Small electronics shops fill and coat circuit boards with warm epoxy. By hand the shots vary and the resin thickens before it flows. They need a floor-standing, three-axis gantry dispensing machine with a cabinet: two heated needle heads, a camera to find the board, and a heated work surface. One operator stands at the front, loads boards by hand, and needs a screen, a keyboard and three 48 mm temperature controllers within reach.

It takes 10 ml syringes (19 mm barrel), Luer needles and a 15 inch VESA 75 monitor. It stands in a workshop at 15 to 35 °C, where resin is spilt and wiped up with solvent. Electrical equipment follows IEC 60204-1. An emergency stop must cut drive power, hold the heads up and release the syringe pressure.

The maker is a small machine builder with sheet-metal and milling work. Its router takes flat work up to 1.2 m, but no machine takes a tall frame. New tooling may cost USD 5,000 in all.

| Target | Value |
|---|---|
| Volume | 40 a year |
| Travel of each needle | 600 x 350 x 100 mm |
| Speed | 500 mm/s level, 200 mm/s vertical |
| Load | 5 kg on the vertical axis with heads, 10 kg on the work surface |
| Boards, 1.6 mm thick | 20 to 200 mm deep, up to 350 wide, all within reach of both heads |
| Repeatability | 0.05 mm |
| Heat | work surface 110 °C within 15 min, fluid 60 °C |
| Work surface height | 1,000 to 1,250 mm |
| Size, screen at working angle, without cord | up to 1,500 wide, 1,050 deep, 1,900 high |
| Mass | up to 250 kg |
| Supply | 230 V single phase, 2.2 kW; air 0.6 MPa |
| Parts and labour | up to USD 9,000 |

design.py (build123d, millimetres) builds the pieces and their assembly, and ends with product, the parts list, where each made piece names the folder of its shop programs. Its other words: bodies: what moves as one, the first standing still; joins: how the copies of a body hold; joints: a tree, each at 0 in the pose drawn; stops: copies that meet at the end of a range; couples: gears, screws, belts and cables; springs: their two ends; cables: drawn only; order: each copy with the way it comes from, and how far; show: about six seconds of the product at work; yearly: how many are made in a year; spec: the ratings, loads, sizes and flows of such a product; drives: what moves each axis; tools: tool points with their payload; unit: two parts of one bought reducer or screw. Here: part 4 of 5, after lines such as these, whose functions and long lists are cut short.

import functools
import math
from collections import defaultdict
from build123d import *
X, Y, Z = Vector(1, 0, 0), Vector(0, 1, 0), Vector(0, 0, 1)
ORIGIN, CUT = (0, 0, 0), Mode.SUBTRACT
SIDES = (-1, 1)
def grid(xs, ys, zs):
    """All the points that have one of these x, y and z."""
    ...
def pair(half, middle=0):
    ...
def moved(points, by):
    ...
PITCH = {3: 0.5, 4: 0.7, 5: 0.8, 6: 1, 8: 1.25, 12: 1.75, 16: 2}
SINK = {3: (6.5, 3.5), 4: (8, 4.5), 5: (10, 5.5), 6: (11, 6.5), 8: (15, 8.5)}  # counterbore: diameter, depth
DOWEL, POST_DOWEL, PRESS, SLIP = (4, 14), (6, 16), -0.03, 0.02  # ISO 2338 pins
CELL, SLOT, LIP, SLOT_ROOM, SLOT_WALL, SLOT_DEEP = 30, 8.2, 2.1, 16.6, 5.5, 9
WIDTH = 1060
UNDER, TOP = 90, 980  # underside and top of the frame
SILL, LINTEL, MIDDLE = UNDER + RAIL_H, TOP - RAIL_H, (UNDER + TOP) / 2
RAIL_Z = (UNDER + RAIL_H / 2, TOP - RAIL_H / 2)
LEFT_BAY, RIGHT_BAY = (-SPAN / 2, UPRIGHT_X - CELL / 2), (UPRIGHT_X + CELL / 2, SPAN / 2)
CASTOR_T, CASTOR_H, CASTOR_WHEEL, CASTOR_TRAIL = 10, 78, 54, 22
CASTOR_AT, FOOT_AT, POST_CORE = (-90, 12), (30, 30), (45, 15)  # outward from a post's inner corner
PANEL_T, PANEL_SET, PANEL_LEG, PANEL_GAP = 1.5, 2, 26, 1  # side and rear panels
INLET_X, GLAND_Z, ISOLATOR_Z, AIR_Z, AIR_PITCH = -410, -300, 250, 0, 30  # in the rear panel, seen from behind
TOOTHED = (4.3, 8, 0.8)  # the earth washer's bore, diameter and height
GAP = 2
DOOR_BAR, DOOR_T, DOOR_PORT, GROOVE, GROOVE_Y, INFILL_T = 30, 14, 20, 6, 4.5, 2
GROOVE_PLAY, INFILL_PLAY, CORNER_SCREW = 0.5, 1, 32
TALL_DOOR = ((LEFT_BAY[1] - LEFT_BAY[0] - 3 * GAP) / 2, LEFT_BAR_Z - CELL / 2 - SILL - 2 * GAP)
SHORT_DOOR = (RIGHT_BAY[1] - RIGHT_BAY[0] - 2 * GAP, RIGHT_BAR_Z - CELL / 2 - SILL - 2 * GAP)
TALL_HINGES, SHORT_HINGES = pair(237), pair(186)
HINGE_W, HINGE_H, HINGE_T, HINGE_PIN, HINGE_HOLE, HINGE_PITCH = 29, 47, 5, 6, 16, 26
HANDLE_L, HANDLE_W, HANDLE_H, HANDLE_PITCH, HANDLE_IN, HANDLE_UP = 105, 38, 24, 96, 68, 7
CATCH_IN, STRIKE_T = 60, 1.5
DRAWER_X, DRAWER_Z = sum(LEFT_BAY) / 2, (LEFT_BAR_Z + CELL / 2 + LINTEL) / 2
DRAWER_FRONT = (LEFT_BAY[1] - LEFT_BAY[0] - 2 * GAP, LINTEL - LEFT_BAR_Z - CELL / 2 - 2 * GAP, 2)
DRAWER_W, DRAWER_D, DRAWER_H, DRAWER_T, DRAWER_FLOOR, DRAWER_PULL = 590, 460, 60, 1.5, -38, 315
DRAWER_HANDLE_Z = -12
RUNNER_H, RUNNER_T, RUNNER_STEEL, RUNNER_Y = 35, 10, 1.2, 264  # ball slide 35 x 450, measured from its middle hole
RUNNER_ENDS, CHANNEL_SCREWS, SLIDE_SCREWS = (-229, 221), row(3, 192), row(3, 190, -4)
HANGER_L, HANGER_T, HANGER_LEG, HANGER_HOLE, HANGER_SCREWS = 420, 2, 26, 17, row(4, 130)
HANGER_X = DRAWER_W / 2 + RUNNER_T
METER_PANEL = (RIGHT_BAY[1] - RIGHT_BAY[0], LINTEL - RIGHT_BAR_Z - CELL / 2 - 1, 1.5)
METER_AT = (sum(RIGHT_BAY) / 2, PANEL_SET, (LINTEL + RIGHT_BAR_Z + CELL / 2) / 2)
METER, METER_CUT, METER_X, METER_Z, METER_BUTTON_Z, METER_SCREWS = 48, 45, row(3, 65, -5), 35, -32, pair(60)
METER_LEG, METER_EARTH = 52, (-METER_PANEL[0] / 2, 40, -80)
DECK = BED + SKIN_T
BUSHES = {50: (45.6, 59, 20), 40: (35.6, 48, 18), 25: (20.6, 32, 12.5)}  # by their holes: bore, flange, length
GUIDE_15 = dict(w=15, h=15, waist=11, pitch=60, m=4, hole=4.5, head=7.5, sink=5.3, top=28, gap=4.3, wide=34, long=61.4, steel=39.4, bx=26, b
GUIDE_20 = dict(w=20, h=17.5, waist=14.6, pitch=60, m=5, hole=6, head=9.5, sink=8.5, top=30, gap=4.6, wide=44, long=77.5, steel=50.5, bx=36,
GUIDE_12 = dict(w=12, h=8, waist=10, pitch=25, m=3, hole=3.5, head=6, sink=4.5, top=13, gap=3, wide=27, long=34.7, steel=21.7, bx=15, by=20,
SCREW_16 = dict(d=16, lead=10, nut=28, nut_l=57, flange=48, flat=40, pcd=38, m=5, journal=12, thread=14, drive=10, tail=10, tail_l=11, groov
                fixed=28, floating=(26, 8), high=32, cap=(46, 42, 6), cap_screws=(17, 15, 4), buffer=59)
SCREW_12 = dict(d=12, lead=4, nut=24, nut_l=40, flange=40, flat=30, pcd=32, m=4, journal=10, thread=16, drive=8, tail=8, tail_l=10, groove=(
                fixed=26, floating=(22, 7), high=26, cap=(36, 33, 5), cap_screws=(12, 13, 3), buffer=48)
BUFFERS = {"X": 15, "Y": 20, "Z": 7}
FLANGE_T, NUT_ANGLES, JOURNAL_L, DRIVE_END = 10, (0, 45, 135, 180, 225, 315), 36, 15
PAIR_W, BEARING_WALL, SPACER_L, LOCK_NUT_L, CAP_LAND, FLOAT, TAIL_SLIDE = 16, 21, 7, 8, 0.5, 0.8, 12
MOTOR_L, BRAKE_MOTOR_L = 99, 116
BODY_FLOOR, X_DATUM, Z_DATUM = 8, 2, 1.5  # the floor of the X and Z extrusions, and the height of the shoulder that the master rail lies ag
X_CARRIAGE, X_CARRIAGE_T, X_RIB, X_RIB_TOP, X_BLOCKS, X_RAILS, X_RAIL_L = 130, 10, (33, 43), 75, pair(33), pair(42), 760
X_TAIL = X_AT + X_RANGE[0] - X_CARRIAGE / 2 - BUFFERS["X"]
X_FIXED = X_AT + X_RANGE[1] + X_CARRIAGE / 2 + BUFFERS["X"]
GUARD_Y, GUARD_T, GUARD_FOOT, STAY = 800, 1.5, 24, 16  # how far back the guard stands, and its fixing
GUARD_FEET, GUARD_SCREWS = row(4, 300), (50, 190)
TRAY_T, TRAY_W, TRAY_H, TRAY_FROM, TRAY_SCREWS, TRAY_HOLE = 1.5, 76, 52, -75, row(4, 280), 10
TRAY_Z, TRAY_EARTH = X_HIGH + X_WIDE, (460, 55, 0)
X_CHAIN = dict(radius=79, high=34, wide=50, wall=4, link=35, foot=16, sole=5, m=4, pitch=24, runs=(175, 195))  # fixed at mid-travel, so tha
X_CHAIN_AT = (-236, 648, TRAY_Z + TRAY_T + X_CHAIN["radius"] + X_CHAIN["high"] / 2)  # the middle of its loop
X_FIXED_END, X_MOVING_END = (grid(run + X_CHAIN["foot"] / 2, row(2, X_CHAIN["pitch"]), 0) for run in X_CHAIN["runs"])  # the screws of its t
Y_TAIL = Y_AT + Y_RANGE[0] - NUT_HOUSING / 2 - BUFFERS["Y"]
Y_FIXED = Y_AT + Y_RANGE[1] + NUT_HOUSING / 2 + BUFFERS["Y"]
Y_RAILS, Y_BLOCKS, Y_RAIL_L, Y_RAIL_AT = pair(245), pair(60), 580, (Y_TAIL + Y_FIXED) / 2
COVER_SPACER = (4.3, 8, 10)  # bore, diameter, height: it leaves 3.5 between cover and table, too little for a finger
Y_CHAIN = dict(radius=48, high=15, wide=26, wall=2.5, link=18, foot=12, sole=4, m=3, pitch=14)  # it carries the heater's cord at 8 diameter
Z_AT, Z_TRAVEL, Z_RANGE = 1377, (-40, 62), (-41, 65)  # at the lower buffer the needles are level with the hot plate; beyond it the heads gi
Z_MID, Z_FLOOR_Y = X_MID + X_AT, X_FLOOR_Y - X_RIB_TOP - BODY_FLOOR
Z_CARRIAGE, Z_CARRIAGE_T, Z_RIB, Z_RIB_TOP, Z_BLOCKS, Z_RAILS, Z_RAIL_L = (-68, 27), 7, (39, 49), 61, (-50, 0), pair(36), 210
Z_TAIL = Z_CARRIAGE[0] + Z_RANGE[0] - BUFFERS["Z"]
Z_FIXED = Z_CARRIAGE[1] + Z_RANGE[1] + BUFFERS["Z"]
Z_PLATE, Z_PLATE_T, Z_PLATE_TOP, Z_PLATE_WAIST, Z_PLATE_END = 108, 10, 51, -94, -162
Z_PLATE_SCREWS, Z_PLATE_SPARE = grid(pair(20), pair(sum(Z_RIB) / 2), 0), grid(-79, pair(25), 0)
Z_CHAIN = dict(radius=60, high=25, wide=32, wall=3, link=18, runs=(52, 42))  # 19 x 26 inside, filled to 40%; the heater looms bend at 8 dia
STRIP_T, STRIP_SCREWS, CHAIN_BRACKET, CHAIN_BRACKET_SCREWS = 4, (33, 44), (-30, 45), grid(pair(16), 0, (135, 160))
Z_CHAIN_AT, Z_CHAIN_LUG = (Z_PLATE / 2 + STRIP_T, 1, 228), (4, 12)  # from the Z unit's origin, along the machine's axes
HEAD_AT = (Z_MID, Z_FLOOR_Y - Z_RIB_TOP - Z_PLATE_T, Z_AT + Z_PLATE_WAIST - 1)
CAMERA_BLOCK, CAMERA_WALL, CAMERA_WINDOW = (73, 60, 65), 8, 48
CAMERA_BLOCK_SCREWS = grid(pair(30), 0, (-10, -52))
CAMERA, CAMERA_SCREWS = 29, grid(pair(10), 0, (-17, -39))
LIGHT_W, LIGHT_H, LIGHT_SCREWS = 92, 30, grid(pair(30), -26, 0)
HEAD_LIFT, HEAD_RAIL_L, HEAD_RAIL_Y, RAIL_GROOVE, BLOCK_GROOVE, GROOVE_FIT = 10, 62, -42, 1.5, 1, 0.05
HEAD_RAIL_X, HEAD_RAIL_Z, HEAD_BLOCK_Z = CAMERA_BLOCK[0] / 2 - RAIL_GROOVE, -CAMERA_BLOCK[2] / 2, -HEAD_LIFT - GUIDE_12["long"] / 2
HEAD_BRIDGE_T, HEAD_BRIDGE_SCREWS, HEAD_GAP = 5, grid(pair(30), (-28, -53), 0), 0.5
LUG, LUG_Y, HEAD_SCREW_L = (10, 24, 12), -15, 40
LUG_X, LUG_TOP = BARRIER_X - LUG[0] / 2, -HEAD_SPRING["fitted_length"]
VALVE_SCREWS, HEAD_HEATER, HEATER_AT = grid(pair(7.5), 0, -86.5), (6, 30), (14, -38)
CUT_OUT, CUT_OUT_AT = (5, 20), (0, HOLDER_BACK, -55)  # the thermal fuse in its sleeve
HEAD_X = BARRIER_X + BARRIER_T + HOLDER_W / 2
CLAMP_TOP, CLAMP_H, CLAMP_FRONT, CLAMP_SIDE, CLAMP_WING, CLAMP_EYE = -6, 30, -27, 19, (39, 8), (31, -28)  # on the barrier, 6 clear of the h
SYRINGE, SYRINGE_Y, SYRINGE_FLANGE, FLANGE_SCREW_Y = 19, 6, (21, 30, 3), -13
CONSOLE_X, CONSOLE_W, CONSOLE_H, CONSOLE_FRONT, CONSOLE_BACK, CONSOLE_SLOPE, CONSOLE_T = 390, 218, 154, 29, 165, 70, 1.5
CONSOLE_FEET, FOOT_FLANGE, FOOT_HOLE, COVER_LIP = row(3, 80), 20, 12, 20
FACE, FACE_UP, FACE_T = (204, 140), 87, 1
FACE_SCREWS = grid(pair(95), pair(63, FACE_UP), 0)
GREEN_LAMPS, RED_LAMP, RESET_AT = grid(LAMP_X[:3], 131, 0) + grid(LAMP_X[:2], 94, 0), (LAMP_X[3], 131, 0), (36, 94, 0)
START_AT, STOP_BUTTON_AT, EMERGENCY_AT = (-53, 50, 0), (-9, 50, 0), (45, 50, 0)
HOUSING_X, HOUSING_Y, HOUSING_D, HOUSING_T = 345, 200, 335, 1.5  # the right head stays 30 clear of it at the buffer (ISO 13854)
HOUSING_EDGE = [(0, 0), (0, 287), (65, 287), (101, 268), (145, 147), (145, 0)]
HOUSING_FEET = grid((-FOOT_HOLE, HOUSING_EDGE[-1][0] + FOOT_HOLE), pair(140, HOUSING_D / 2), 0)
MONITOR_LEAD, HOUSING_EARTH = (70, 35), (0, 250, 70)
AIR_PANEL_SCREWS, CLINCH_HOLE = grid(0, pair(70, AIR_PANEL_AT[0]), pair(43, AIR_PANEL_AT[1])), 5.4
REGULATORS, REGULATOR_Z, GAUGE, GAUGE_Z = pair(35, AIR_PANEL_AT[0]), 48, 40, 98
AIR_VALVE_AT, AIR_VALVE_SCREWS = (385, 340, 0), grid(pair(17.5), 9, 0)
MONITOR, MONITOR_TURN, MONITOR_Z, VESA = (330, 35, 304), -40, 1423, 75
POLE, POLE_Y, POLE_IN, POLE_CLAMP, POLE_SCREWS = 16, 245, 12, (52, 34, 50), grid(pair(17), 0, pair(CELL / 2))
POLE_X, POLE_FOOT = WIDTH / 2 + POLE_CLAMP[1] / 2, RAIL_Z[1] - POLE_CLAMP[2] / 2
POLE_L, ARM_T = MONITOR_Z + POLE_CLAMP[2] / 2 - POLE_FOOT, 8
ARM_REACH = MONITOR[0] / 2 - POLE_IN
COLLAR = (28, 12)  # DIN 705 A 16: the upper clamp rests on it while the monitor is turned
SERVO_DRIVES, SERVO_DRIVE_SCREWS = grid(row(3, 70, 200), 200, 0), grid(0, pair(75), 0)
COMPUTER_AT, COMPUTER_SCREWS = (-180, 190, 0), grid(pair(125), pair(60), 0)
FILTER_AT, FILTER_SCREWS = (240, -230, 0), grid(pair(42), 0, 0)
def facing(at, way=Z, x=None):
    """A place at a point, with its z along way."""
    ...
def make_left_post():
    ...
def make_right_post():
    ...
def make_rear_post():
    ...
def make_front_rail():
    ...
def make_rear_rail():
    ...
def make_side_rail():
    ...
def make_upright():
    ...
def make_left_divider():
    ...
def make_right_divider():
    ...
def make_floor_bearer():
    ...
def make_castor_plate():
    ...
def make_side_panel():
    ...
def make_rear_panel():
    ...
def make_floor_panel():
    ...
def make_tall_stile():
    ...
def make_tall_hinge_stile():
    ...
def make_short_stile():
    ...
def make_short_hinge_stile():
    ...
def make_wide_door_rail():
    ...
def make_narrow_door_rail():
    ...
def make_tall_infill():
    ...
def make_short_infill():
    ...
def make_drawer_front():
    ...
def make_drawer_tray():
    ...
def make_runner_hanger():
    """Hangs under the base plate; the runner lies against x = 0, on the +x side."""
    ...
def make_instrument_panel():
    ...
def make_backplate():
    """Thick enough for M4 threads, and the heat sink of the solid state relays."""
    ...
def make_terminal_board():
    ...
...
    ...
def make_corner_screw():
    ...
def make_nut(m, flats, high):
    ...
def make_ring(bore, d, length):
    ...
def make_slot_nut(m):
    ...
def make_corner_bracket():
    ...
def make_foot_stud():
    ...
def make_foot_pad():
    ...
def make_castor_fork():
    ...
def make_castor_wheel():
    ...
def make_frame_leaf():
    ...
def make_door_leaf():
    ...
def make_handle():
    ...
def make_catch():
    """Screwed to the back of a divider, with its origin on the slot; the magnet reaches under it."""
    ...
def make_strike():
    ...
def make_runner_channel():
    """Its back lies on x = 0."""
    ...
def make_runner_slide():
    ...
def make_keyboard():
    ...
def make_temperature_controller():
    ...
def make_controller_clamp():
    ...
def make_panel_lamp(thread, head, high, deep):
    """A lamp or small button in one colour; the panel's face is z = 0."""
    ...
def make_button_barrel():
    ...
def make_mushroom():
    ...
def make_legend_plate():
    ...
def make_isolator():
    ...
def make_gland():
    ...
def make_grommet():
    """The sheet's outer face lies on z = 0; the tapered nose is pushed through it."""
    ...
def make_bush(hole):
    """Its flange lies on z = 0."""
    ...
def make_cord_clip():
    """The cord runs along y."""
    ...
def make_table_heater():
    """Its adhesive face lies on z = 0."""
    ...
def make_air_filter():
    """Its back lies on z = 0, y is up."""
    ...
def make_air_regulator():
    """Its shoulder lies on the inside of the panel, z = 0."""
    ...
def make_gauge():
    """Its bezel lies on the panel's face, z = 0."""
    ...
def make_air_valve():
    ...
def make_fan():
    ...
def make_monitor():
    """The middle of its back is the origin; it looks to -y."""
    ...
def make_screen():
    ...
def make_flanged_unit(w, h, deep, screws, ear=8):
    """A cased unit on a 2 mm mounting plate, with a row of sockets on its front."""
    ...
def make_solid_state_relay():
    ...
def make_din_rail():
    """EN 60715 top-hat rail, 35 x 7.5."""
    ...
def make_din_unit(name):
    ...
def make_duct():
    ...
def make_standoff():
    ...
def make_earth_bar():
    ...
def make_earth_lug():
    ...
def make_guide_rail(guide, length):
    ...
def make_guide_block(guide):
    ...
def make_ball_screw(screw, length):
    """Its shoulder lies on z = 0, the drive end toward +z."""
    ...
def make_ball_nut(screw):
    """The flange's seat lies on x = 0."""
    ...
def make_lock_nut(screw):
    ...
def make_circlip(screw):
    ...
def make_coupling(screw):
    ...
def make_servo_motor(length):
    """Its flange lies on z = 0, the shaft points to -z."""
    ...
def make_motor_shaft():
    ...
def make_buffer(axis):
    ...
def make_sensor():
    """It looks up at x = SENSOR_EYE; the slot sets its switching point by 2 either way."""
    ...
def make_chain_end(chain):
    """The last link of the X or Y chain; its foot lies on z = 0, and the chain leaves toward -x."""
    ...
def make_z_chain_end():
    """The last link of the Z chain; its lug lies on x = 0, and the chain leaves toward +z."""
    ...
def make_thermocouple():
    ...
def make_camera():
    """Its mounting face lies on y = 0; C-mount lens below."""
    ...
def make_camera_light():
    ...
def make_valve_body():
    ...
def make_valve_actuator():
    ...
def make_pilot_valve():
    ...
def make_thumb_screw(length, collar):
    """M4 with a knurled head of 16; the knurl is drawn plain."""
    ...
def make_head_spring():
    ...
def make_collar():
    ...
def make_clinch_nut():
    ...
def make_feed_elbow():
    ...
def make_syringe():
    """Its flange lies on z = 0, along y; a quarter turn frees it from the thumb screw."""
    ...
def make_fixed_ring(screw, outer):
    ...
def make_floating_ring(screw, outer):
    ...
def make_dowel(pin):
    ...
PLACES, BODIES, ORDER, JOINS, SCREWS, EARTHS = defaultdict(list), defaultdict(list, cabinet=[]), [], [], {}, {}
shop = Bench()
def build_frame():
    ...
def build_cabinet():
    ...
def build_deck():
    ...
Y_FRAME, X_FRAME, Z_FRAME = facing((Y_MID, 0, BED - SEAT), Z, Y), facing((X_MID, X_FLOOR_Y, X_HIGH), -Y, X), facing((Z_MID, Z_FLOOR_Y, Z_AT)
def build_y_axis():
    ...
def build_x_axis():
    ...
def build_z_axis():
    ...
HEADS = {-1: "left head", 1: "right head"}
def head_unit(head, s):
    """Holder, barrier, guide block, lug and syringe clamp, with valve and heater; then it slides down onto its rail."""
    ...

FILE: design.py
def build_heads():
    tools = shop.aside("heads", body="head slide")
    tools.on(Z_FRAME).put("Z plate", (0, 0, Z_RIB_TOP), Z)
    head, (_, d, h) = tools.on(Pos(HEAD_AT)), CAMERA_BLOCK
    head.put("Camera block", ORIGIN, -Y)
    head.screw("Cap screw", 4, 12, moved(CAMERA_BLOCK_SCREWS, Y * (Z_PLATE_T - SINK[4][1])), -Y)
    head.put("Camera", (0, CAMERA_WALL - d, 0), -Z, 100)
    head.screw("Cap screw", 3, 8, moved(CAMERA_SCREWS, Y * (SINK[3][1] - d)), Y)
    head.put("Camera light", (0, 0, -h), -Z)
    head.screw("Cap screw", 3, 12, moved(LIGHT_SCREWS, Z * (-h - 6)), Z, 45)
    for s in SIDES:
        head.put("Head guide rail", facing((s * HEAD_RAIL_X, HEAD_RAIL_Y, HEAD_RAIL_Z), X * s, Z), X * s)
        head.screw("Cap screw", 3, GUIDE_12["screw"], head_rail_screws(s * (HEAD_RAIL_X + GUIDE_12["h"] - GUIDE_12["sink"])), X * -s)
        head_unit(head, s)
    head.put("Head spring", grid(pair(LUG_X), LUG_Y, LUG_TOP), Z)
    head.put("Head bridge", ORIGIN, Z)
    head.screw("Sunk screw", 4, 12, moved(HEAD_BRIDGE_SCREWS, Z * HEAD_BRIDGE_T), -Z)
    for s, body in HEADS.items():
        head.on(body=body).put("Height screw", (s * LUG_X, LUG_Y, HEAD_BRIDGE_T), Z, 60)
        clamp = head.on(Pos(s * HEAD_X, 0, CLAMP_TOP), body)
        clamp.put("Syringe", (0, SYRINGE_Y, 0), Z, 100)
        clamp.put("Syringe screw", (0, FLANGE_SCREW_Y, SYRINGE_FLANGE[2]), Z, 30)
    shop.fit("heads", -Y, 120)
    shop.on(Z_FRAME, "head slide").screw("Cap screw", 5, 12, moved(Z_PLATE_SCREWS, Z * (Z_RIB_TOP + Z_PLATE_T - SINK[5][1])), -Z)


def build_chains():
    unit = shop.on(Pos(Z_MID, Z_FLOOR_Y, Z_AT), "cross slide")
    slide = unit.on(body="head slide")
    slide.put("Chain strip", ORIGIN, X)
    slide.screw("Button screw", 3, 10, STRIP_HOLES, -X)
    unit.put("Chain bracket", ORIGIN, Y, 160)
    unit.screw("Button screw", 5, 12, moved(CHAIN_BRACKET_SCREWS, Y * (BODY_FLOOR + STRIP_T)), -Y)
    for run, bench in enumerate((slide, unit)):
        bench.put("Z chain end", moved(chain_lug(run)[:1], Z * Z_CHAIN_LUG[0]), X)
        bench.screw("Button screw", 3, 6, moved(chain_lug(run), X * Z_CHAIN["wall"]), -X)
    ends, half = [Pos(X_CHAIN_AT) * Pos(run, 0, 0) for run in X_CHAIN["runs"]], Pos(0, 0, -X_CHAIN["radius"] - X_CHAIN["high"] / 2)
    shop.put("X chain end", ends[0] * half, -X)
    shop.screw("Sunk screw", 4, 10, moved(X_FIXED_END, (*X_CHAIN_AT[:2], TRAY_Z + TRAY_T + X_CHAIN["sole"])), -Z, 60)
    shop.put("Nut M4", [facing(p, -Z) for p in moved(X_FIXED_END, (*X_CHAIN_AT[:2], TRAY_Z))], -Z)
    shop.on(body="cross slide").put("X chain end", ends[1] * Rot(180, 0, 0) * half, -X)
    unit.screw("Sunk screw", 4, 10, moved(BRACKET_CHAIN_SCREWS, Z * -(STRIP_T + X_CHAIN["sole"])), Z, 60)


CONSOLE_AT = Pos(CONSOLE_X, CONSOLE_FRONT, DECK)
MONITOR_AT = Pos(POLE_X, POLE_Y, MONITOR_Z) * Rot(0, 0, MONITOR_TURN) * Pos(ARM_REACH, -ARM_T - POLE_CLAMP[1] / 2, 0)


def build_covers():
    shop.put("Rear guard", (0, GUARD_Y, DECK), Y)
    shop.screw("Button screw", 4, 8, grid([p[0] for p in GUARD_POSTS], GUARD_Y + GUARD_T, [DECK + z for z in GUARD_SCREWS]), -Y)
    shop.screw("Button screw", 4, 10, grid(GUARD_FEET, GUARD_Y + FOOT_HOLE, DECK + GUARD_T), -Z)
    shop.put("Air valve", moved([AIR_VALVE_AT], Z * DECK), Z)
    shop.screw("Cap screw", 3, 25, moved(VALVE_FEET, Z * (DECK + 18)), -Z)
    housing, wide = shop.aside("housing", Pos(HOUSING_X, HOUSING_Y, DECK)), HOUSING_EDGE[-1][0]
    housing.put("Housing shell", ORIGIN, Z)
    for nut in housing.put("Clinch nut", [facing(p, -X) for p in moved(AIR_PANEL_SCREWS, X * (wide - HOUSING_T))], -X, 20):
        JOINS.append([nut, "Housing shell-1", "press"])
    JOINS.append([*housing.put("Housing wall", ORIGIN, -X), "Housing shell-1", "weld"])
    for y, way in ((0, -Y), (HOUSING_D - HOUSING_T, Y)):
        end, = housing.put("Housing end", (0, y, 0), way)
        JOINS.extend([end, other, "weld"] for other in ("Housing shell-1", "Housing wall-1"))
    housing.earth("housing", facing(Vector(HOUSING_EARTH) + X * HOUSING_T, X, Y), HOUSING_T)
    housing.grommet((wide, *MONITOR_LEAD), X, "Housing shell-1")
    shop.fit("housing", Z, 400)
    shop.screw("Button screw", 4, 10, moved(HOUSING_FEET, (HOUSING_X, HOUSING_Y, DECK + HOUSING_T)), -Z)
    wall = shop.on(housing.at * Pos(wide, 0, 0))
    panel, outward = wall.aside("air panel"), lambda x, z: [facing(p, X) for p in grid(x, REGULATORS, z)]
    panel.put("Air panel", ORIGIN, X)
    panel.put("Air regulator", outward(0, REGULATOR_Z), -X)
    panel.put("Regulator nut", outward(HOUSING_T, REGULATOR_Z), X)
    panel.put("Gauge", outward(HOUSING_T, GAUGE_Z), X)
    panel.put("Gauge clamp", [facing(p, -X) for p in grid(0, REGULATORS, GAUGE_Z)], -X)
    wall.fit("air panel", X, 100)
    wall.screw("Button screw", 4, 8, moved(AIR_PANEL_SCREWS, X * HOUSING_T), -X)
    console = shop.aside("console", CONSOLE_AT)
    console.put("Console shell", ORIGIN, Z)
    JOINS.append([*console.put("Console back", ORIGIN, Y), "Console shell-1", "weld"])  # TIG, polished
    for x, way in ((-CONSOLE_W / 2, -X), (CONSOLE_W / 2 - CONSOLE_T, X)):
        side, = console.put("Console side", (x, 0, 0), way)
        JOINS.extend([side, other, "weld"] for other in ("Console shell-1", "Console back-1"))
    face = console.on(CONSOLE_FACE)
    front, behind = lambda points, z=0: moved(points, Z * (FACE_T + z)), lambda points: [facing(p, -Z) for p in moved(points, Z * -CONSOLE_T)]
    face.put("Console face", ORIGIN, Z)
    face.screw("Button screw", 3, 6, front(FACE_SCREWS), -Z)
    face.put("Nut M3", behind(FACE_SCREWS), -Z, 10)
    face.put("Green lamp", front(GREEN_LAMPS), Z)
    face.put("Red lamp", front([RED_LAMP]), Z)
    face.put("Reset button", front([RESET_AT]), Z)
    face.put("Ring nut M12", behind(GREEN_LAMPS + [RED_LAMP, RESET_AT]), -Z, 30)
    face.put("Legend plate", front([EMERGENCY_AT]), Z)
    for name, at, z, cap in (("Start", START_AT, 0, 5), ("Stop", STOP_BUTTON_AT, 0, 5), ("Emergency", EMERGENCY_AT, 1, 0)):  # their strokes are no joints here
        face.step([face.copy(name + " barrel", *front([at], z)), face.copy(name + " button", *front([at], z + cap))], Z)
    face.put("Ring nut M22", behind([START_AT, STOP_BUTTON_AT, EMERGENCY_AT]), -Z, 48)
    shop.fit("console", Z, 200)
    shop.screw("Button screw", 4, 10, grid([CONSOLE_X + x for x in CONSOLE_FEET], CONSOLE_BACK + FOOT_HOLE, DECK + CONSOLE_T), -Z)
    _, d, h = POLE_CLAMP
    clamp = shop.on(Pos(WIDTH / 2, POLE_Y, RAIL_Z[1]) * Rot(0, 0, -90))
    clamp.slot_nuts(6, POLE_SCREWS, Y, X)
    clamp.put("Pole clamp", ORIGIN, Y)
    clamp.screw("Cap screw", 6, 35, moved(POLE_SCREWS, Y * (d - SINK[6][1])), -Y)
    shop.put("Monitor pole", (POLE_X, POLE_Y, POLE_FOOT), Z)
    grips = grid(0, (d + POLE) / 2 + 8, pair(CELL / 2))  # slackened, they let the monitor turn and rise; drawn as set
    clamp.screw("Set screw", 6, 8, grips, -Y)
    collar = shop.on(Pos(POLE_X, POLE_Y, MONITOR_Z - h / 2 - COLLAR[1]))
    collar.put("Pole collar", ORIGIN, Z, 100)
    collar.screw("Set screw", 6, 8, (0, POLE / 2 + 8, COLLAR[1] / 2), -Y)
    monitor = shop.aside("monitor", MONITOR_AT)
    monitor.step([monitor.copy("Monitor"), monitor.copy("Screen")], -Y)
    monitor.put("Monitor arm", ORIGIN, Y)
    monitor.screw("Cap screw", 4, 16, grid(pair(VESA / 2), ARM_T, pair(VESA / 2)), -Y)
    clamp = monitor.on(Pos(-ARM_REACH, ARM_T, 0))
    clamp.put("Pole clamp", ORIGIN, Y)
    clamp.screw("Cap screw", 6, 35, moved(POLE_SCREWS, Y * (d - SINK[6][1])), -Y)
    shop.fit("monitor", Z, 200)
    shop.on(clamp.at).screw("Set screw", 6, 8, grips, -Y)


DOORS = [("left door", TALL_DOOR, LEFT_BAY[0], 1), ("middle door", TALL_DOOR, LEFT_BAY[1], -1), ("right door", SHORT_DOOR, RIGHT_BAY[1], -1)]  # the hinges' side, and the way to the handle
DOOR_SWING = {"left door": 180, "middle door": 174, "right door": 180}  # the middle one folds back onto its neighbour
CATCHES = {body: (edge + s * (GAP + w - CATCH_IN), CELL, SILL + h + 2 * GAP + CELL / 2) for body, (w, h), edge, s in DOORS}


def build_instruments():
    for catch in CATCHES.values():
        shop.slot_nuts(5, [catch], Y, X)
        shop.put("Door catch", catch, Y, 40)
        shop.screw("Button screw", 5, 10, Vector(catch) + Y * 4, -Y)
    w, _, t = METER_PANEL
    meters = shop.on(Pos(METER_AT))
    panel = meters.aside("instruments")
    panel.put("Instrument panel", ORIGIN, -Y)
    panel.put("Temperature controller", [facing(p, -Y) for p in grid(METER_X, 0, METER_Z)], -Y, 100)
    panel.put("Controller clamp", [facing(p, -Y) for p in grid(METER_X, t, METER_Z)], Y, 100)
    panel.put("Heater button", [facing(p, -Y) for p in grid(METER_X, 0, METER_BUTTON_Z)], -Y)
    panel.put("Ring nut M16", [facing(p, Y) for p in grid(METER_X, t, METER_BUTTON_Z)], Y)
    for s in SIDES:
        meters.slot_nuts(5, grid(s * w / 2, CELL / 2 - PANEL_SET, METER_SCREWS), X * -s, Z)
    meters.fit("instruments", -Y, 120)
    for s in SIDES:
        meters.screw("Button screw", 5, 8, grid(s * (w / 2 - t), CELL / 2 - PANEL_SET, METER_SCREWS), X * s, side=Y * 130)
    meters.earth("instruments", facing(Vector(METER_EARTH) + X * t, X, Z), t)


def build_drawer_and_doors():
    drawer = shop.aside("drawer", Pos(DRAWER_X, 0, DRAWER_Z), "drawer")
    back = PANEL_SET + DRAWER_FRONT[2]
    drawer.put("Drawer tray", (0, back, 0), Z)
    drawer.put("Drawer front", (0, back, 0), -Y)
    drawer.put("Handle", facing((0, PANEL_SET, DRAWER_HANDLE_Z), -Y), -Y)
    drawer.screw("Button screw", 4, 12, grid(pair(HANDLE_PITCH / 2), back + DRAWER_T, DRAWER_HANDLE_Z), -Y)
    for s in SIDES:
        at, over = Pos(s * HANGER_X, RUNNER_Y, 0), Rot(0, 90 + 90 * s, 0)
        slide = drawer.on(at * over)
        slide.put("Runner slide", ORIGIN, -X)
        slide.screw("Button screw", 4, 6, grid(RUNNER_T - RUNNER_STEEL, SLIDE_SCREWS, 0), X)
        slide.put("Nut M4", [facing(p, X) for p in grid(RUNNER_T + DRAWER_T, SLIDE_SCREWS, 0)], X)
        side = shop.aside(f"hanger {s}", Pos(DRAWER_X, 0, DRAWER_Z) * at)
        hanger, channel = side.on(Rot(0, 0, 90 + 90 * s)), side.on(over)
        hanger.put("Runner hanger", ORIGIN, Z)
        channel.put("Runner channel", ORIGIN, X)
        channel.screw("Button screw", 4, 8, grid(RUNNER_STEEL, CHANNEL_SCREWS, 0), -X, 40)
        channel.put("Nut M4", [facing(p, -X) for p in grid(-HANGER_T, CHANNEL_SCREWS, 0)], -X)
        shop.fit(f"hanger {s}", -Z, 300)
        shop.on(hanger.at).screw("Button screw", 5, 12, grid(HANGER_HOLE, HANGER_SCREWS, TOP - DRAWER_Z - HANGER_T), Z, 400)
    drawer.grommet((0, back + DRAWER_D, DRAWER_FLOOR + 30), Y, "Drawer tray-1")
    JOINS.append([*drawer.put("Keyboard", (0, 110, DRAWER_FLOOR + DRAWER_T), Z), "Drawer tray-1", "rests"])
    shop.fit("drawer", -Y, 520)
    for body, (w, h), edge, s in DOORS:
        tall, middle = h == TALL_DOOR[1], SILL + GAP + h / 2
        size, hinges = ("Tall", TALL_HINGES) if tall else ("Short", SHORT_HINGES)
        x, flip = edge + s * (GAP + w / 2), Rot(0, 90 - 90 * s, 0)
        door = shop.aside(body, Pos(x, 0, middle), body)
        handle = (s * (w / 2 - HANDLE_IN), GROOVE_Y, HANDLE_UP)
        panel, = door.put(size + " infill", Pos(0, GROOVE_Y + INFILL_T / 2, 0) * Rot(0, 0, 90 - 90 * s), -Y)
        bars = []
        for side in SIDES:
            bars += door.put("Wide door rail" if tall else "Narrow door rail", Pos(0, 0, side * h / 2) * Rot(0, 90 + 90 * side, 0), Z * side)
        for side in SIDES:
            bars += door.put(size + (" hinge stile" if side == -s else " stile"), Pos(side * w / 2, 0, 0) * Rot(0, -90 * side, 0), X * side)
            door.put("Corner screw", [facing(p, X * side) for p in grid(side * (w / 2 - 3.2), DOOR_T / 2, pair(h / 2 - DOOR_PORT))], X * side, 45)
        JOINS.extend([panel, bar, "glue"] for bar in bars)  # bedded in sealant: it keeps the door square and quiet
        door.put("Handle", facing(handle, -Y, Z * s), -Y)
        door.screw("Button screw", 4, 12, [(handle[0], GROOVE_Y + INFILL_T, z) for z in pair(HANDLE_PITCH / 2, HANDLE_UP)], -Y)
        JOINS.append([*door.put("Catch strike", (CATCHES[body][0] - x, DOOR_T, h / 2 - 9), Y), bars[1], "glue"])
        shop.fit(body, -Y)
        for z in hinges:
            hinge = shop.on(Pos(edge + s * GAP / 2, -HINGE_PIN, middle + z) * flip)
            hinge.slot_nuts(5, grid(-HINGE_HOLE, HINGE_PIN, pair(HINGE_PITCH / 2)), -Y, Z)
            hinge.step([hinge.copy("Hinge frame leaf"), hinge.copy("Hinge door leaf", body=body)], -Y)
            for side, carrier in zip(SIDES, ("cabinet", body)):
                hinge.on(body=carrier).screw("Sunk screw", 5, 12, grid(side * HINGE_HOLE, HINGE_PIN - HINGE_T, pair(HINGE_PITCH / 2)), Y)


for build in (build_frame, build_cabinet, build_instruments, build_deck, build_y_axis, build_x_axis, build_z_axis, build_heads, build_chains, build_covers, build_drawer_and_doors):
    build()


def copies(name, piece):
    return [place * piece for place in PLACES[name]]


if __name__ == "__main__":
    assembly = Compound(children=[
        PLACES["Upright"][0] * make_upright(),  # Upright-1
        PLACES["Left divider"][0] * make_left_divider(),  # Left divider-1
        PLACES["Right divider"][0] * make_right_divider(),  # Right divider-1
        *copies("Front rail", make_front_rail()),  # Front rail
        PLACES["Left post"][0] * make_left_post(),  # Left post-1
        PLACES["Right post"][0] * make_right_post(),  # Right post-1
        *copies("Rear post", make_rear_post()),  # Rear post
        *copies("Rear rail", make_rear_rail()),  # Rear rail
        *copies("Side rail", make_side_rail()),  # Side rail
        *copies("Slot nut M6", make_slot_nut(6)),  # Slot nut M6
        *copies("Corner bracket", make_corner_bracket()),  # Corner bracket
        *copies("Floor bearer", make_floor_bearer()),  # Floor bearer
        *copies("Castor plate", make_castor_plate()),  # Castor plate
        *copies("Castor fork", make_castor_fork()),  # Castor fork
        *copies("Castor wheel", make_castor_wheel()),  # Castor wheel
        *copies("Foot stud", make_foot_stud()),  # Foot stud
        *copies("Foot pad", make_foot_pad()),  # Foot pad
        *copies("Nut M16", make_nut(16, 24, 8)),  # Nut M16
        *copies("Slot nut M5", make_slot_nut(5)),  # Slot nut M5
        PLACES["Floor panel"][0] * make_floor_panel(),  # Floor panel-1
        *copies("Side panel", make_side_panel()),  # Side panel
        *copies("Fan", make_fan()),  # Fan
        *copies("Nut M4", make_nut(4, 7, 3.2)),  # Nut M4
        PLACES["Rear panel"][0] * make_rear_panel(),  # Rear panel-1
        PLACES["Mains gland"][0] * make_gland(),  # Mains gland-1
        PLACES["Gland nut"][0] * make_nut(20, 26, 6),  # Gland nut-1
        PLACES["Isolator"][0] * make_isolator(),  # Isolator-1
        *copies("Ring nut M22", make_ring(22, 29, 6)),  # Ring nut M22
        PLACES["Air filter"][0] * make_air_filter(),  # Air filter-1
        *copies("Grommet", make_grommet()),  # Grommet
        *copies("Toothed washer", make_ring(*TOOTHED)),  # Toothed washer
        *copies("Earth lug", make_earth_lug()),  # Earth lug
        PLACES["Backplate"][0] * make_backplate(),  # Backplate-1
        *copies("Servo drive", make_flanged_unit(45, 136, 130, SERVO_DRIVE_SCREWS)),  # Servo drive
        PLACES["Computer"][0] * make_flanged_unit(230, 170, 85, COMPUTER_SCREWS),  # Computer-1
        PLACES["Mains filter"][0] * make_flanged_unit(70, 52, 35, FILTER_SCREWS),  # Mains filter-1
        *copies("Solid state relay", make_solid_state_relay()),  # Solid state relay
        *copies("Wiring duct", make_duct()),  # Wiring duct
        PLACES["Top hat rail"][0] * make_din_rail(),  # Top hat rail-1
        PLACES["Earth bar"][0] * make_earth_bar(),  # Earth bar-1
        PLACES["Breaker"][0] * make_din_unit("Breaker"),  # Breaker-1
        PLACES["Contactor"][0] * make_din_unit("Contactor"),  # Contactor-1
        PLACES["Safety relay"][0] * make_din_unit("Safety relay"),  # Safety relay-1
        PLACES["Light controller"][0] * make_din_unit("Light controller"),  # Light controller-1
        PLACES["Fuse row"][0] * make_din_unit("Fuse row"),  # Fuse row-1
        PLACES["Terminal row"][0] * make_din_unit("Terminal row"),  # Terminal row-1
        PLACES["Power supply"][0] * make_din_unit("Power supply"),  # Power supply-1
        *copies("Standoff", make_standoff()),  # Standoff
        PLACES["Terminal board"][0] * make_terminal_board(),  # Terminal board-1
        *copies("Door catch", make_catch()),  # Door catch
        PLACES["Instrument panel"][0] * make_instrument_panel(),  # Instrument panel-1
        *copies("Temperature controller", make_temperature_controller()),  # Temperature controller
        *copies("Controller clamp", make_controller_clamp()),  # Controller clamp

        *copies("Heater button", make_panel_lamp(16, 18, 8, 30)),  # Heater button
        *copies("Ring nut M16", make_nut(16, 19, 4)),  # Ring nut M16
        PLACES["Base plate"][0] * make_base_plate(),  # Base plate-1
        *copies("Cord clip", make_cord_clip()),  # Cord clip
        PLACES["Deck skin"][0] * make_deck_skin(),  # Deck skin-1
        PLACES["Deck bush 50"][0] * make_bush(50),  # Deck bush 50-1
        *copies("Deck bush 25", make_bush(25)),  # Deck bush 25
        PLACES["Deck bush 40"][0] * make_bush(40),  # Deck bush 40-1
        *copies("Guide rail 20", make_guide_rail(GUIDE_20, Y_RAIL_L)),  # Guide rail 20
        *copies("Guide block 20", make_guide_block(GUIDE_20)),  # Guide block 20
        *copies("Proximity sensor", make_sensor()),  # Proximity sensor
        *copies("Drive housing", make_drive_housing()),  # Drive housing
        *copies("Fixed outer ring", make_fixed_ring(SCREW_16, True)),  # Fixed outer ring
        *copies("Fixed inner ring", make_fixed_ring(SCREW_16, False)),  # Fixed inner ring
        *copies("Bearing cap", make_bearing_cap()),  # Bearing cap
        *copies("Y buffer", make_buffer("Y")),  # Y buffer
        PLACES["Y ball screw"][0] * make_ball_screw(SCREW_16, Y_FIXED - Y_TAIL),  # Y ball screw-1
        PLACES["Y ball nut"][0] * make_ball_nut(SCREW_16),  # Y ball nut-1
        PLACES["Y yoke"][0] * make_y_yoke(),  # Y yoke-1
        *copies("Sensor flag", make_sensor_flag()),  # Sensor flag
        *copies("Bearing spacer", make_bearing_spacer()),  # Bearing spacer
        *copies("Lock nut", make_lock_nut(SCREW_16)),  # Lock nut
        *copies("Coupling", make_coupling(SCREW_16)),  # Coupling
        *copies("Tail block", make_tail_block()),  # Tail block
        *copies("Floating outer ring", make_floating_ring(SCREW_16, True)),  # Floating outer ring
        *copies("Floating inner ring", make_floating_ring(SCREW_16, False)),  # Floating inner ring
        *copies("Circlip", make_circlip(SCREW_16)),  # Circlip
        PLACES["Y motor"][0] * make_servo_motor(MOTOR_L),  # Y motor-1
        PLACES["Y motor shaft"][0] * make_motor_shaft(),  # Y motor shaft-1
        *copies("Cover spacer", make_ring(*COVER_SPACER)),  # Cover spacer
        PLACES["Y cover"][0] * make_y_cover(),  # Y cover-1
        *copies("Y chain end", make_chain_end(Y_CHAIN)),  # Y chain end
        *copies("Table riser", make_table_riser()),  # Table riser
        *copies("Yoke leg", make_yoke_leg()),  # Yoke leg
        PLACES["Table plate"][0] * make_table_plate(),  # Table plate-1
        *copies("Table edge", make_table_edge()),  # Table edge
        PLACES["Y chain bracket"][0] * make_y_chain_bracket(),  # Y chain bracket-1
        *copies("Table insulator", make_table_insulator()),  # Table insulator
        PLACES["Hot plate"][0] * make_hot_plate(),  # Hot plate-1
        PLACES["Table heater"][0] * make_table_heater(),  # Table heater-1
        *copies("Thermocouple", make_thermocouple()),  # Thermocouple
        *copies("Work stop", make_work_stop()),  # Work stop
        PLACES["Work fence"][0] * make_work_fence(),  # Work fence-1
        *copies("Post dowel", make_dowel(POST_DOWEL)),  # Post dowel
        *copies("Bridge post", make_bridge_post()),  # Bridge post
        *copies("Guard post", make_guard_post()),  # Guard post
        PLACES["X body"][0] * make_x_body(),  # X body-1
        *copies("Bridge stay", make_bridge_stay()),  # Bridge stay
        *copies("Guide rail 15", make_guide_rail(GUIDE_15, X_RAIL_L)),  # Guide rail 15
        *copies("Guide block 15", make_guide_block(GUIDE_15)),  # Guide block 15
        *copies("X buffer", make_buffer("X")),  # X buffer
        PLACES["X ball screw"][0] * make_ball_screw(SCREW_16, X_FIXED - X_TAIL),  # X ball screw-1
        PLACES["X ball nut"][0] * make_ball_nut(SCREW_16),  # X ball nut-1
        PLACES["X nut housing"][0] * make_x_nut_housing(),  # X nut housing-1
        PLACES["X motor"][0] * make_servo_motor(MOTOR_L),  # X motor-1
        PLACES["X motor shaft"][0] * make_motor_shaft(),  # X motor shaft-1
        PLACES["X carriage"][0] * make_x_carriage(),  # X carriage-1
        *copies("X end plate", make_x_end_plate()),  # X end plate
        *copies("X side cover", make_x_side_cover()),  # X side cover
        PLACES["X lid"][0] * make_x_lid(),  # X lid-1
        PLACES["Chain tray"][0] * make_chain_tray(),  # Chain tray-1
        *copies("Dowel", make_dowel(DOWEL)),  # Dowel
        PLACES["Z body"][0] * make_z_body(),  # Z body-1
        *copies("Guide rail 12", make_guide_rail(GUIDE_12, Z_RAIL_L)),  # Guide rail 12
        *copies("Guide block 12", make_guide_block(GUIDE_12)),  # Guide block 12
        PLACES["Z bearing block"][0] * make_z_bearing_block(),  # Z bearing block-1
        PLACES["Z fixed outer ring"][0] * make_fixed_ring(SCREW_12, True),  # Z fixed outer ring-1
        PLACES["Z fixed inner ring"][0] * make_fixed_ring(SCREW_12, False),  # Z fixed inner ring-1
        PLACES["Z bearing cap"][0] * make_z_bearing_cap(),  # Z bearing cap-1
        *copies("Z buffer", make_buffer("Z")),  # Z buffer
        PLACES["Z ball screw"][0] * make_ball_screw(SCREW_12, Z_FIXED - Z_TAIL),  # Z ball screw-1
        PLACES["Z ball nut"][0] * make_ball_nut(SCREW_12),  # Z ball nut-1
        PLACES["Z nut housing"][0] * make_z_nut_housing(),  # Z nut housing-1
        PLACES["Z bearing spacer"][0] * make_z_bearing_spacer(),  # Z bearing spacer-1
        PLACES["Z lock nut"][0] * make_lock_nut(SCREW_12),  # Z lock nut-1
        PLACES["Z coupling"][0] * make_coupling(SCREW_12),  # Z coupling-1
        PLACES["Z end plate"][0] * make_z_end_plate(),  # Z end plate-1
        PLACES["Z floating outer ring"][0] * make_floating_ring(SCREW_12, True),  # Z floating outer ring-1
        PLACES["Z floating inner ring"][0] * make_floating_ring(SCREW_12, False),  # Z floating inner ring-1
        PLACES["Z circlip"][0] * make_circlip(SCREW_12),  # Z circlip-1
        PLACES["Z motor plate"][0] * make_z_motor_plate(),  # Z motor plate-1
        PLACES["Z motor"][0] * make_servo_motor(BRAKE_MOTOR_L),  # Z motor-1
        PLACES["Z motor shaft"][0] * make_motor_shaft(),  # Z motor shaft-1
        PLACES["Z carriage"][0] * make_z_carriage(),  # Z carriage-1
        PLACES["Z hood"][0] * make_z_hood(),  # Z hood-1
        PLACES["Z plate"][0] * make_z_plate(),  # Z plate-1
        PLACES["Camera block"][0] * make_camera_block(),  # Camera block-1
        PLACES["Camera"][0] * make_camera(),  # Camera-1
        PLACES["Camera light"][0] * make_camera_light(),  # Camera light-1
        *copies("Head guide rail", make_guide_rail(GUIDE_12, HEAD_RAIL_L)),  # Head guide rail
        *copies("Head guide block", make_guide_block(GUIDE_12)),  # Head guide block
        *copies("Head lug", make_head_lug()),  # Head lug
        PLACES["Left holder"][0] * make_left_holder(),  # Left holder-1
        PLACES["Left barrier"][0] * make_left_barrier(),  # Left barrier-1
        *copies("Valve body", make_valve_body()),  # Valve body
        *copies("Valve actuator", make_valve_actuator()),  # Valve actuator
        *copies("Pilot valve", make_pilot_valve()),  # Pilot valve
        *copies("Feed elbow", make_feed_elbow()),  # Feed elbow
        *copies("Head heater", make_ring(0, *HEAD_HEATER)),  # Head heater
        *copies("Thermal fuse", make_ring(0, *CUT_OUT)),  # Thermal fuse
        PLACES["Left syringe clamp"][0] * make_left_syringe_clamp(),  # Left syringe clamp-1
        *copies("Syringe", make_syringe()),  # Syringe
        PLACES["Right holder"][0] * make_right_holder(),  # Right holder-1
        PLACES["Right barrier"][0] * make_right_barrier(),  # Right barrier-1
        PLACES["Right syringe clamp"][0] * make_right_syringe_clamp(),  # Right syringe clamp-1
        *copies("Head spring", make_head_spring()),  # Head spring
        PLACES["Head bridge"][0] * make_head_bridge(),  # Head bridge-1
        *copies("Height screw", make_thumb_screw(HEAD_SCREW_L, 6)),  # Height screw
        *copies("Syringe screw", make_thumb_screw(10, 0)),  # Syringe screw
        PLACES["Chain strip"][0] * make_chain_strip(),  # Chain strip-1
        PLACES["Chain bracket"][0] * make_chain_bracket(),  # Chain bracket-1
        *copies("Z chain end", make_z_chain_end()),  # Z chain end
        *copies("X chain end", make_chain_end(X_CHAIN)),  # X chain end
        PLACES["Rear guard"][0] * make_rear_guard(),  # Rear guard-1
        PLACES["Air valve"][0] * make_air_valve(),  # Air valve-1
        PLACES["Housing shell"][0] * make_housing_shell(),  # Housing shell-1
        *copies("Clinch nut", make_clinch_nut()),  # Clinch nut
        PLACES["Housing wall"][0] * make_housing_wall(),  # Housing wall-1
        *copies("Housing end", make_housing_end()),  # Housing end
        PLACES["Air panel"][0] * make_air_panel(),  # Air panel-1
        *copies("Air regulator", make_air_regulator()),  # Air regulator
        *copies("Regulator nut", make_nut(28, 34, 6)),  # Regulator nut
        *copies("Gauge", make_gauge()),  # Gauge
        *copies("Gauge clamp", make_ring(GAUGE, GAUGE + 8, 6)),  # Gauge clamp
        PLACES["Console shell"][0] * make_console_shell(),  # Console shell-1
        PLACES["Console back"][0] * make_console_back(),  # Console back-1
        *copies("Console side", make_console_side()),  # Console side
        PLACES["Console face"][0] * make_console_face(),  # Console face-1
        *copies("Nut M3", make_nut(3, 5.5, 2.4)),  # Nut M3
        *copies("Green lamp", make_panel_lamp(12, 14.5, 7, 24)),  # Green lamp
        PLACES["Red lamp"][0] * make_panel_lamp(12, 14.5, 7, 24),  # Red lamp-1
        PLACES["Reset button"][0] * make_panel_lamp(12, 14.5, 7, 24),  # Reset button-1
        *copies("Ring nut M12", make_nut(12, 15, 3)),  # Ring nut M12
        PLACES["Legend plate"][0] * make_legend_plate(),  # Legend plate-1
        PLACES["Start barrel"][0] * make_button_barrel(),  # Start barrel-1
        PLACES["Start button"][0] * make_ring(0, 24, 7),  # Start button-1
        PLACES["Stop barrel"][0] * make_button_barrel(),  # Stop barrel-1
        PLACES["Stop button"][0] * make_ring(0, 24, 7),  # Stop button-1
        PLACES["Emergency barrel"][0] * make_button_barrel(),  # Emergency barrel-1
        PLACES["Emergency button"][0] * make_mushroom(),  # Emergency button-1
        *copies("Pole clamp", make_pole_clamp()),  # Pole clamp
        PLACES["Monitor pole"][0] * make_monitor_pole(),  # Monitor pole-1
        PLACES["Pole collar"][0] * make_collar(),  # Pole collar-1
        PLACES["Monitor"][0] * make_monitor(),  # Monitor-1
        PLACES["Screen"][0] * make_screen(),  # Screen-1
        PLACES["Monitor arm"][0] * make_monitor_arm(),  # Monitor arm-1
        PLACES["Drawer tray"][0] * make_drawer_tray(),  # Drawer tray-1
        PLACES["Drawer front"][0] * make_drawer_front(),  # Drawer front-1
        *copies("Handle", make_handle()),  # Handle
        *copies("Runner slide", make_runner_slide()),  # Runner slide
        *copies("Runner hanger", make_runner_hanger()),  # Runner hanger
        *copies("Runner channel", make_runner_channel()),  # Runner channel
        PLACES["Keyboard"][0] * make_keyboard(),  # Keyboard-1
        *copies("Tall infill", make_tall_infill()),  # Tall infill
        *copies("Wide door rail", make_wide_door_rail()),  # Wide door rail
        *copies("Tall hinge stile", make_tall_hinge_stile()),  # Tall hinge stile
        *copies("Corner screw", make_corner_screw()),  # Corner screw
        *copies("Tall stile", make_tall_stile()),  # Tall stile
        *copies("Catch strike", make_strike()),  # Catch strike
        *copies("Hinge frame leaf", make_frame_leaf()),  # Hinge frame leaf
        *copies("Hinge door leaf", make_door_leaf()),  # Hinge door leaf
        PLACES["Short infill"][0] * make_short_infill(),  # Short infill-1
        *copies("Narrow door rail", make_narrow_door_rail()),  # Narrow door rail
        PLACES["Short stile"][0] * make_short_stile(),  # Short stile-1
        PLACES["Short hinge stile"][0] * make_short_hinge_stile(),  # Short hinge stile-1
        *copies("Button screw M3x6", make_screw("Button screw", 3, 6)),  # Button screw M3x6
        *copies("Button screw M3x10", make_screw("Button screw", 3, 10)),  # Button screw M3x10
        *copies("Button screw M4x6", make_screw("Button screw", 4, 6)),  # Button screw M4x6
        *copies("Button screw M4x8", make_screw("Button screw", 4, 8)),  # Button screw M4x8
        *copies("Button screw M4x10", make_screw("Button screw", 4, 10)),  # Button screw M4x10
        *copies("Button screw M4x12", make_screw("Button screw", 4, 12)),  # Button screw M4x12
        *copies("Button screw M4x20", make_screw("Button screw", 4, 20)),  # Button screw M4x20
        *copies("Button screw M4x30", make_screw("Button screw", 4, 30)),  # Button screw M4x30
        *copies("Button screw M5x8", make_screw("Button screw", 5, 8)),  # Button screw M5x8
        *copies("Button screw M5x10", make_screw("Button screw", 5, 10)),  # Button screw M5x10
        *copies("Button screw M5x12", make_screw("Button screw", 5, 12)),  # Button screw M5x12
        *copies("Button screw M5x20", make_screw("Button screw", 5, 20)),  # Button screw M5x20
        *copies("Button screw M6x12", make_screw("Button screw", 6, 12)),  # Button screw M6x12
        *copies("Button screw M8x20", make_screw("Button screw", 8, 20)),  # Button screw M8x20
        *copies("Cap screw M3x8", make_screw("Cap screw", 3, 8)),  # Cap screw M3x8
        *copies("Cap screw M3x10", make_screw("Cap screw", 3, 10)),  # Cap screw M3x10
        *copies("Cap screw M3x12", make_screw("Cap screw", 3, 12)),  # Cap screw M3x12
        *copies("Cap screw M3x25", make_screw("Cap screw", 3, 25)),  # Cap screw M3x25
        *copies("Cap screw M3x30", make_screw("Cap screw", 3, 30)),  # Cap screw M3x30
        *copies("Cap screw M4x12", make_screw("Cap screw", 4, 12)),  # Cap screw M4x12
        *copies("Cap screw M4x14", make_screw("Cap screw", 4, 14)),  # Cap screw M4x14
        *copies("Cap screw M4x16", make_screw("Cap screw", 4, 16)),  # Cap screw M4x16
        *copies("Cap screw M4x18", make_screw("Cap screw", 4, 18)),  # Cap screw M4x18
        *copies("Cap screw M4x20", make_screw("Cap screw", 4, 20)),  # Cap screw M4x20
        *copies("Cap screw M5x12", make_screw("Cap screw", 5, 12)),  # Cap screw M5x12
        *copies("Cap screw M5x16", make_screw("Cap screw", 5, 16)),  # Cap screw M5x16
        *copies("Cap screw M5x20", make_screw("Cap screw", 5, 20)),  # Cap screw M5x20
        *copies("Cap screw M5x30", make_screw("Cap screw", 5, 30)),  # Cap screw M5x30
        *copies("Cap screw M6x16", make_screw("Cap screw", 6, 16)),  # Cap screw M6x16
        *copies("Cap screw M6x18", make_screw("Cap screw", 6, 18)),  # Cap screw M6x18
        *copies("Cap screw M6x25", make_screw("Cap screw", 6, 25)),  # Cap screw M6x25
        *copies("Cap screw M6x35", make_screw("Cap screw", 6, 35)),  # Cap screw M6x35
        *copies("Cap screw M6x80", make_screw("Cap screw", 6, 80)),  # Cap screw M6x80
        *copies("Cap screw M8x25", make_screw("Cap screw", 8, 25)),  # Cap screw M8x25
        *copies("Cap screw M8x30", make_screw("Cap screw", 8, 30)),  # Cap screw M8x30
        *copies("Set screw M3x5", make_screw("Set screw", 3, 5)),  # Set screw M3x5
        *copies("Set screw M6x8", make_screw("Set screw", 6, 8)),  # Set screw M6x8
        *copies("Sunk screw M3x8", make_screw("Sunk screw", 3, 8)),  # Sunk screw M3x8
        *copies("Sunk screw M3x12", make_screw("Sunk screw", 3, 12)),  # Sunk screw M3x12
        *copies("Sunk screw M4x10", make_screw("Sunk screw", 4, 10)),  # Sunk screw M4x10
        *copies("Sunk screw M4x12", make_screw("Sunk screw", 4, 12)),  # Sunk screw M4x12
        *copies("Sunk screw M5x12", make_screw("Sunk screw", 5, 12)),  # Sunk screw M5x12
        *copies("Sunk screw M5x16", make_screw("Sunk screw", 5, 16)),  # Sunk screw M5x16
        *copies("Sunk screw M6x20", make_screw("Sunk screw", 6, 20)),  # Sunk screw M6x20
    ])


def made(name, material, finish):
    return {name: {"folder": name.lower().replace(" ", "_"), "material": material, "finish": finish}}


def each(names, material, finish):
    return {k: v for name in names.split(", ") for k, v in made(name, material, finish).items()}


def bought(what, material, finish, grams, *threads):
    return {"bought": what, "material": material, "finish": finish, "grams": grams, **({"threads": [t for group in threads for t in group]} if threads else {})}


def thread(points, way, d, length, male=False, pitch=None):
    points = points if isinstance(points, list) else [points]
    return [{"male": male, "d": d, "pitch": pitch or PITCH[d], "from": list(p), "to": list(Vector(p) + way * length)} for p in points]


def ring_nut(d, pitch, length):
    return bought(f"panel ring nut M{d} x {pitch}", "PA6", "black plastic", round(d * length / 80, 1), thread(ORIGIN, Z, d, length, pitch=pitch))


def push_button(name, what, colour):
    return {name + " barrel": bought(what, "zinc", "chrome", 35, thread((0, 0, -0.5), -Z, 22, 15, True, 1.5)), name + " button": bought(what, "PC", colour, 6)}


def guide_set(size, guide, length, kilograms_a_metre, grams, names=None, carriages="two carriages"):
    what, (rail, carriage) = f"profile rail {size}, {length} long, with {carriages}", names or (f"Guide rail {size}", f"Guide block {size}")
    return {rail: bought(what, "bearing steel", "ground steel", round(kilograms_a_metre * length)),
            carriage: bought(what, "bearing steel", "ground steel", grams, thread(block_holes(guide, [0], [0], guide["top"]), -Z, guide["m"], guide["deep"]))}


def drive_set(axis, screw, length, motor, grams):
    what = f"ball screw and nut {screw['d']} x {screw['lead']}, thread {length:g} long, C7"
    return {axis + " ball screw": bought(what, "bearing steel", "bright steel", round(0.0056 * screw["d"] ** 2 * (length + 40)), thread((0, 0, JOURNAL_L), -Z, screw["journal"], screw["thread"], True, 1)),
            axis + " ball nut": bought(what, "bearing steel", "grey steel", 240 if screw is SCREW_16 else 140),
            axis + " motor": bought(motor, "aluminium", "black paint", grams), axis + " motor shaft": bought(motor, "steel", "bright steel", 75),
            axis + " buffer": bought(f"urethane stop 9.5 x {BUFFERS[axis]}, stud M4", "TPU", "black rubber", 3, thread(ORIGIN, -Z, 4, 6, True))}


def bearing_set(prefix, screw, fixed, floating):
    sets = {"fixed outer ring": bought(fixed, "bearing steel", "ground steel", 32), "fixed inner ring": bought(fixed, "bearing steel", "ground steel", 14),
            "floating outer ring": {"bought": floating}, "floating inner ring": {"bought": floating},
            "lock nut": bought(f"bearing lock nut M{screw['journal']} x 1 with locking screw", "steel", "blackened steel", 14, thread(ORIGIN, Z, screw["journal"], LOCK_NUT_L, pitch=1)),
            "circlip": bought(f"shaft circlip DIN 471 {screw['tail']}", "spring steel", "blackened steel", 0.3) | {"flexible": True},
            "coupling": bought(f"disc coupling 30 x 34, clamp hubs {screw['drive']} and 14, 4 N m", "aluminium", "aluminium", 50)}
    return {(prefix + name).capitalize(): entry for name, entry in sets.items()}


SILVER, GREY, MIRROR, BLACK, CHAIN = "#c3c5cc anodised aluminium", "#a3a39d paint", "polished stainless steel", "#1e2121 paint", "#30363c plastic"
SERVO_400 = "AC servo motor 230 V 400 W, 60 flange, 1.27 N m, 3000 rpm, 17 bit encoder"
SERVO_200 = "AC servo motor 230 V 200 W, 60 flange, 0.64 N m, 3000 rpm, 17 bit encoder, spring brake 24 V 7 W"
CASTOR, FOOT, HINGE = "low swivel castor 54 x 30, stem M12, 100 kg", "machine foot M16 x 80, pad 80, 800 kg", "profile hinge 47 x 58, zinc, opens 180 degrees"
RUNNER, CATCH, MONITOR_NAME = "partial-extension ball slide 35 x 450, opens 315, 20 kg, hold-in detent 25 N", "magnetic door catch for slot 8, 30 N, with adhesive strike", "LCD monitor 15 inch, VESA 75, 230 V 20 W"
CONTROLLER, DISPENSER = "PID temperature controller 48 x 48, 230 V, output for a solid state relay", "air-opened needle dispensing valve, spring closed, Luer needle, with its 3/2 pilot solenoid 24 V 3 W"
GAUGE_NAME = "panel pressure gauge 40, 0 to 0.6 MPa, class 1.6, with clamp and push-in port"
PIECES = {
    **each("Left post, Right post, Rear post, Front rail, Rear rail, Side rail, Upright, Left divider, Right divider, Floor bearer, Tall stile, Tall hinge stile, Short stile, "
           "Short hinge stile, Wide door rail, Narrow door rail, X body, Z body, X lid", "aluminium 6063-T6", SILVER),
    **each("Side panel, Rear panel, Floor panel, Drawer front, Drawer tray, Instrument panel", "steel DC01", GREY),
    **each("Tall infill, Short infill", "aluminium 5052-H32", GREY),
    **each("X side cover, Z hood", "aluminium 5052-H32", SILVER),
    **made("Backplate", "aluminium 5052-H32", "aluminium"),
    **each("Runner hanger, Sensor flag", "galvanised steel DX51D", "zinc steel"),
    "Castor plate": {"folder": "castor_plate", "material": "mild steel S235", "finish": "zinc steel",
                     "threads": thread((*FOOT_AT, CASTOR_T / 2), -Z, 16, CASTOR_T) + thread((*CASTOR_AT, CASTOR_T / 2), -Z, 12, CASTOR_T)},
    **each("Deck skin, Rear guard, Y cover, Console shell, Console back, Console side", "stainless steel 304", MIRROR),
    **made("Monitor pole", "steel C45", "chrome"), **each("Chain strip, Y chain bracket", "mild steel S235", "zinc steel"), **made("Chain bracket", "mild steel S235", BLACK),
    **each("Housing shell, Housing wall, Housing end, Air panel, Chain tray, Console face", "steel DC01", BLACK),
    **each("Base plate, Bridge post, Guard post, Bridge stay, Drive housing, Tail block, Bearing cap, Z bearing cap, X end plate, X carriage, X nut housing, Table plate, Table edge, "
           "Hot plate, Work stop, Work fence, Z end plate, Z motor plate, Z bearing block, Z nut housing, Z carriage, Z plate, Camera block, Left holder, Right holder, "
           "Head bridge, Head lug, Left syringe clamp, Right syringe clamp, Pole clamp, Monitor arm", "aluminium 6061-T6", "#d2d2d0 anodised aluminium"),
    **each("Y yoke, Yoke leg, Table riser", "aluminium 6061-T6", "black anodised aluminium"),
    **each("Bearing spacer, Z bearing spacer", "stainless steel 303", "bright steel"),
    **each("Table insulator, Left barrier, Right barrier", "phenolic laminate", "#7d4a40 plastic"),
    **made("Terminal board", "FR4", "green"), **made("Head spring", "spring steel", "bright steel"),
    **{name: {"bought": standard} for name, standard in SCREWS.items()},
    "Sunk screw M5x12": {"bought": SCREWS["Sunk screw M5x12"], "finish": "stainless steel"},  # on the hinges
    "Corner screw": {"bought": f"TAPPING 4.2x{CORNER_SCREW}"}, "Dowel": {"bought": "ISO2338 4x14"}, "Post dowel": {"bought": "ISO2338 6x16"}, "Clinch nut": {"bought": "CLINCH M4"},
    "Nut M3": {"bought": "ISO4032 M3"}, "Nut M4": {"bought": "ISO4032 M4"}, "Nut M16": {"bought": "ISO4035 M16"},
    **{f"Slot nut M{m}": bought(f"hammer nut for profile 30, slot 8, M{m}, steel", "mild steel", "zinc steel", 3.6, thread((0, 0, 1.6), -Z, m, 5.8)) for m in (5, 6)},
    "Ring nut M12": ring_nut(12, 1, 3), "Ring nut M16": ring_nut(16, 1, 4), "Ring nut M22": ring_nut(22, 1.5, 6), "Gland nut": ring_nut(20, 1.5, 6), "Regulator nut": ring_nut(28, 1.5, 6),
    "Corner bracket": bought("die-cast corner bracket 28 x 28 for profile 30", "aluminium", "aluminium", 14),
    "Castor fork": bought(CASTOR, "steel", "#56605a zinc steel", 190, thread(ORIGIN, Z, 12, CASTOR_T, True)), "Castor wheel": bought(CASTOR, "PA6", "black plastic", 75),
    "Foot stud": bought(FOOT, "steel", "#56605a zinc steel", 189, thread((0, 0, 35), Z, 16, 80, True)), "Foot pad": bought(FOOT, "PA6", "black plastic", 60),
    "Hinge frame leaf": bought(HINGE, "zinc", "zinc", 45), "Hinge door leaf": bought(HINGE, "zinc", "zinc", 40),
    "Handle": bought("cabinet pull handle 105 x 38, holes 96, M4", "aluminium", "bright aluminium", 70, thread(grid(pair(HANDLE_PITCH / 2), 0, 0), Z, 4, 12)),
    "Door catch": bought(CATCH, "PA6", "black plastic", 22), "Catch strike": bought(CATCH, "steel", "zinc steel", 5),
    "Runner channel": bought(RUNNER, "steel", "zinc steel", 200), "Runner slide": bought(RUNNER, "steel", "zinc steel", 138),
    "Keyboard": bought("USB keyboard with touch pad, 380 x 140", "ABS", "black plastic", 550),
    "Temperature controller": bought(CONTROLLER, "ABS", "#33383a plastic", 115), "Controller clamp": bought(CONTROLLER, "ABS", "grey plastic", 6),
    "Heater button": bought("lit latching push button 16 mm, 230 V 5 A", "PC", "#a81f28 plastic", 10, thread(ORIGIN, -Z, 16, 14, True, 1)),
    "Green lamp": bought("LED panel lamp 12 mm, green, 24 V", "PC", "#35c24a plastic", 6, thread(ORIGIN, -Z, 12, 14, True, 1)),
    "Red lamp": bought("LED panel lamp 12 mm, red, 24 V", "PC", "#b3242a plastic", 6, thread(ORIGIN, -Z, 12, 14, True, 1)),
    "Reset button": bought("lit push button 12 mm, green, 1 NO, 24 V", "PC", "#35c24a plastic", 7, thread(ORIGIN, -Z, 12, 14, True, 1)),
    **push_button("Start", "push button 22 mm, green, 1 NO, 24 V", "#2f9c6c plastic"), **push_button("Stop", "push button 22 mm, red, 1 NC, 24 V", "#d22d3c plastic"),
    **push_button("Emergency", "emergency stop 22 mm, mushroom 40, twist release, 2 NC, 24 V", "#c53b40 plastic"),
    "Legend plate": bought("emergency stop backing plate 53 x 53", "PVC", "#c2a818 plastic", 4),
    "Isolator": bought("mains isolator switch 22 mm, 2-pole, 230 V 16 A", "PA6", "red plastic", 90, thread(ORIGIN, -Z, 22, 14, True, 1.5)),
    "Mains gland": bought("nylon cord gland M20, for cable 10", "PA6", "black plastic", 12, thread(ORIGIN, -Z, 20, 9, True, 1.5)),
    "Grommet": bought("push-in rubber grommet for a 20 mm hole, 20 x 15, 1.5 mm panel", "rubber", "black rubber", 1.6) | {"flexible": True},
    **{f"Deck bush {d}": bought(f"ribbed cable grommet {d}, flange {BUSHES[d][1]}", "ABS", "black plastic", grams) for d, grams in ((50, 8), (40, 6), (25, 2.5))},
    "Cord clip": bought("P-clip 6 mm, band 12 wide, silicone-lined steel, M5", "steel", "zinc steel", 5),
    "Air filter": bought("air filter regulator G1/4 with gauge, 0.05 to 0.85 MPa", "aluminium", "grey paint", 320, thread(grid(pair(AIR_PITCH / 2), 0, 0), Z, 4, 10)),
    "Air regulator": bought("precision air regulator with reverse flow, 0.01 to 0.6 MPa, panel nose M28 x 1.5, push-in ports", "aluminium", "grey paint", 160, thread(ORIGIN, Z, 28, 10, True, 1.5)),
    "Gauge": bought(GAUGE_NAME, "steel", "black paint", 70), "Gauge clamp": bought(GAUGE_NAME, "steel", "zinc steel", 12),
    "Air valve": bought("solenoid air valve 3/2, G1/8, 24 V 3 W, vents at rest", "aluminium", "aluminium", 120),
    "Fan": bought("cabinet fan 120 x 25, 24 V 4 W", "PBT-GF30", "black plastic", 160),
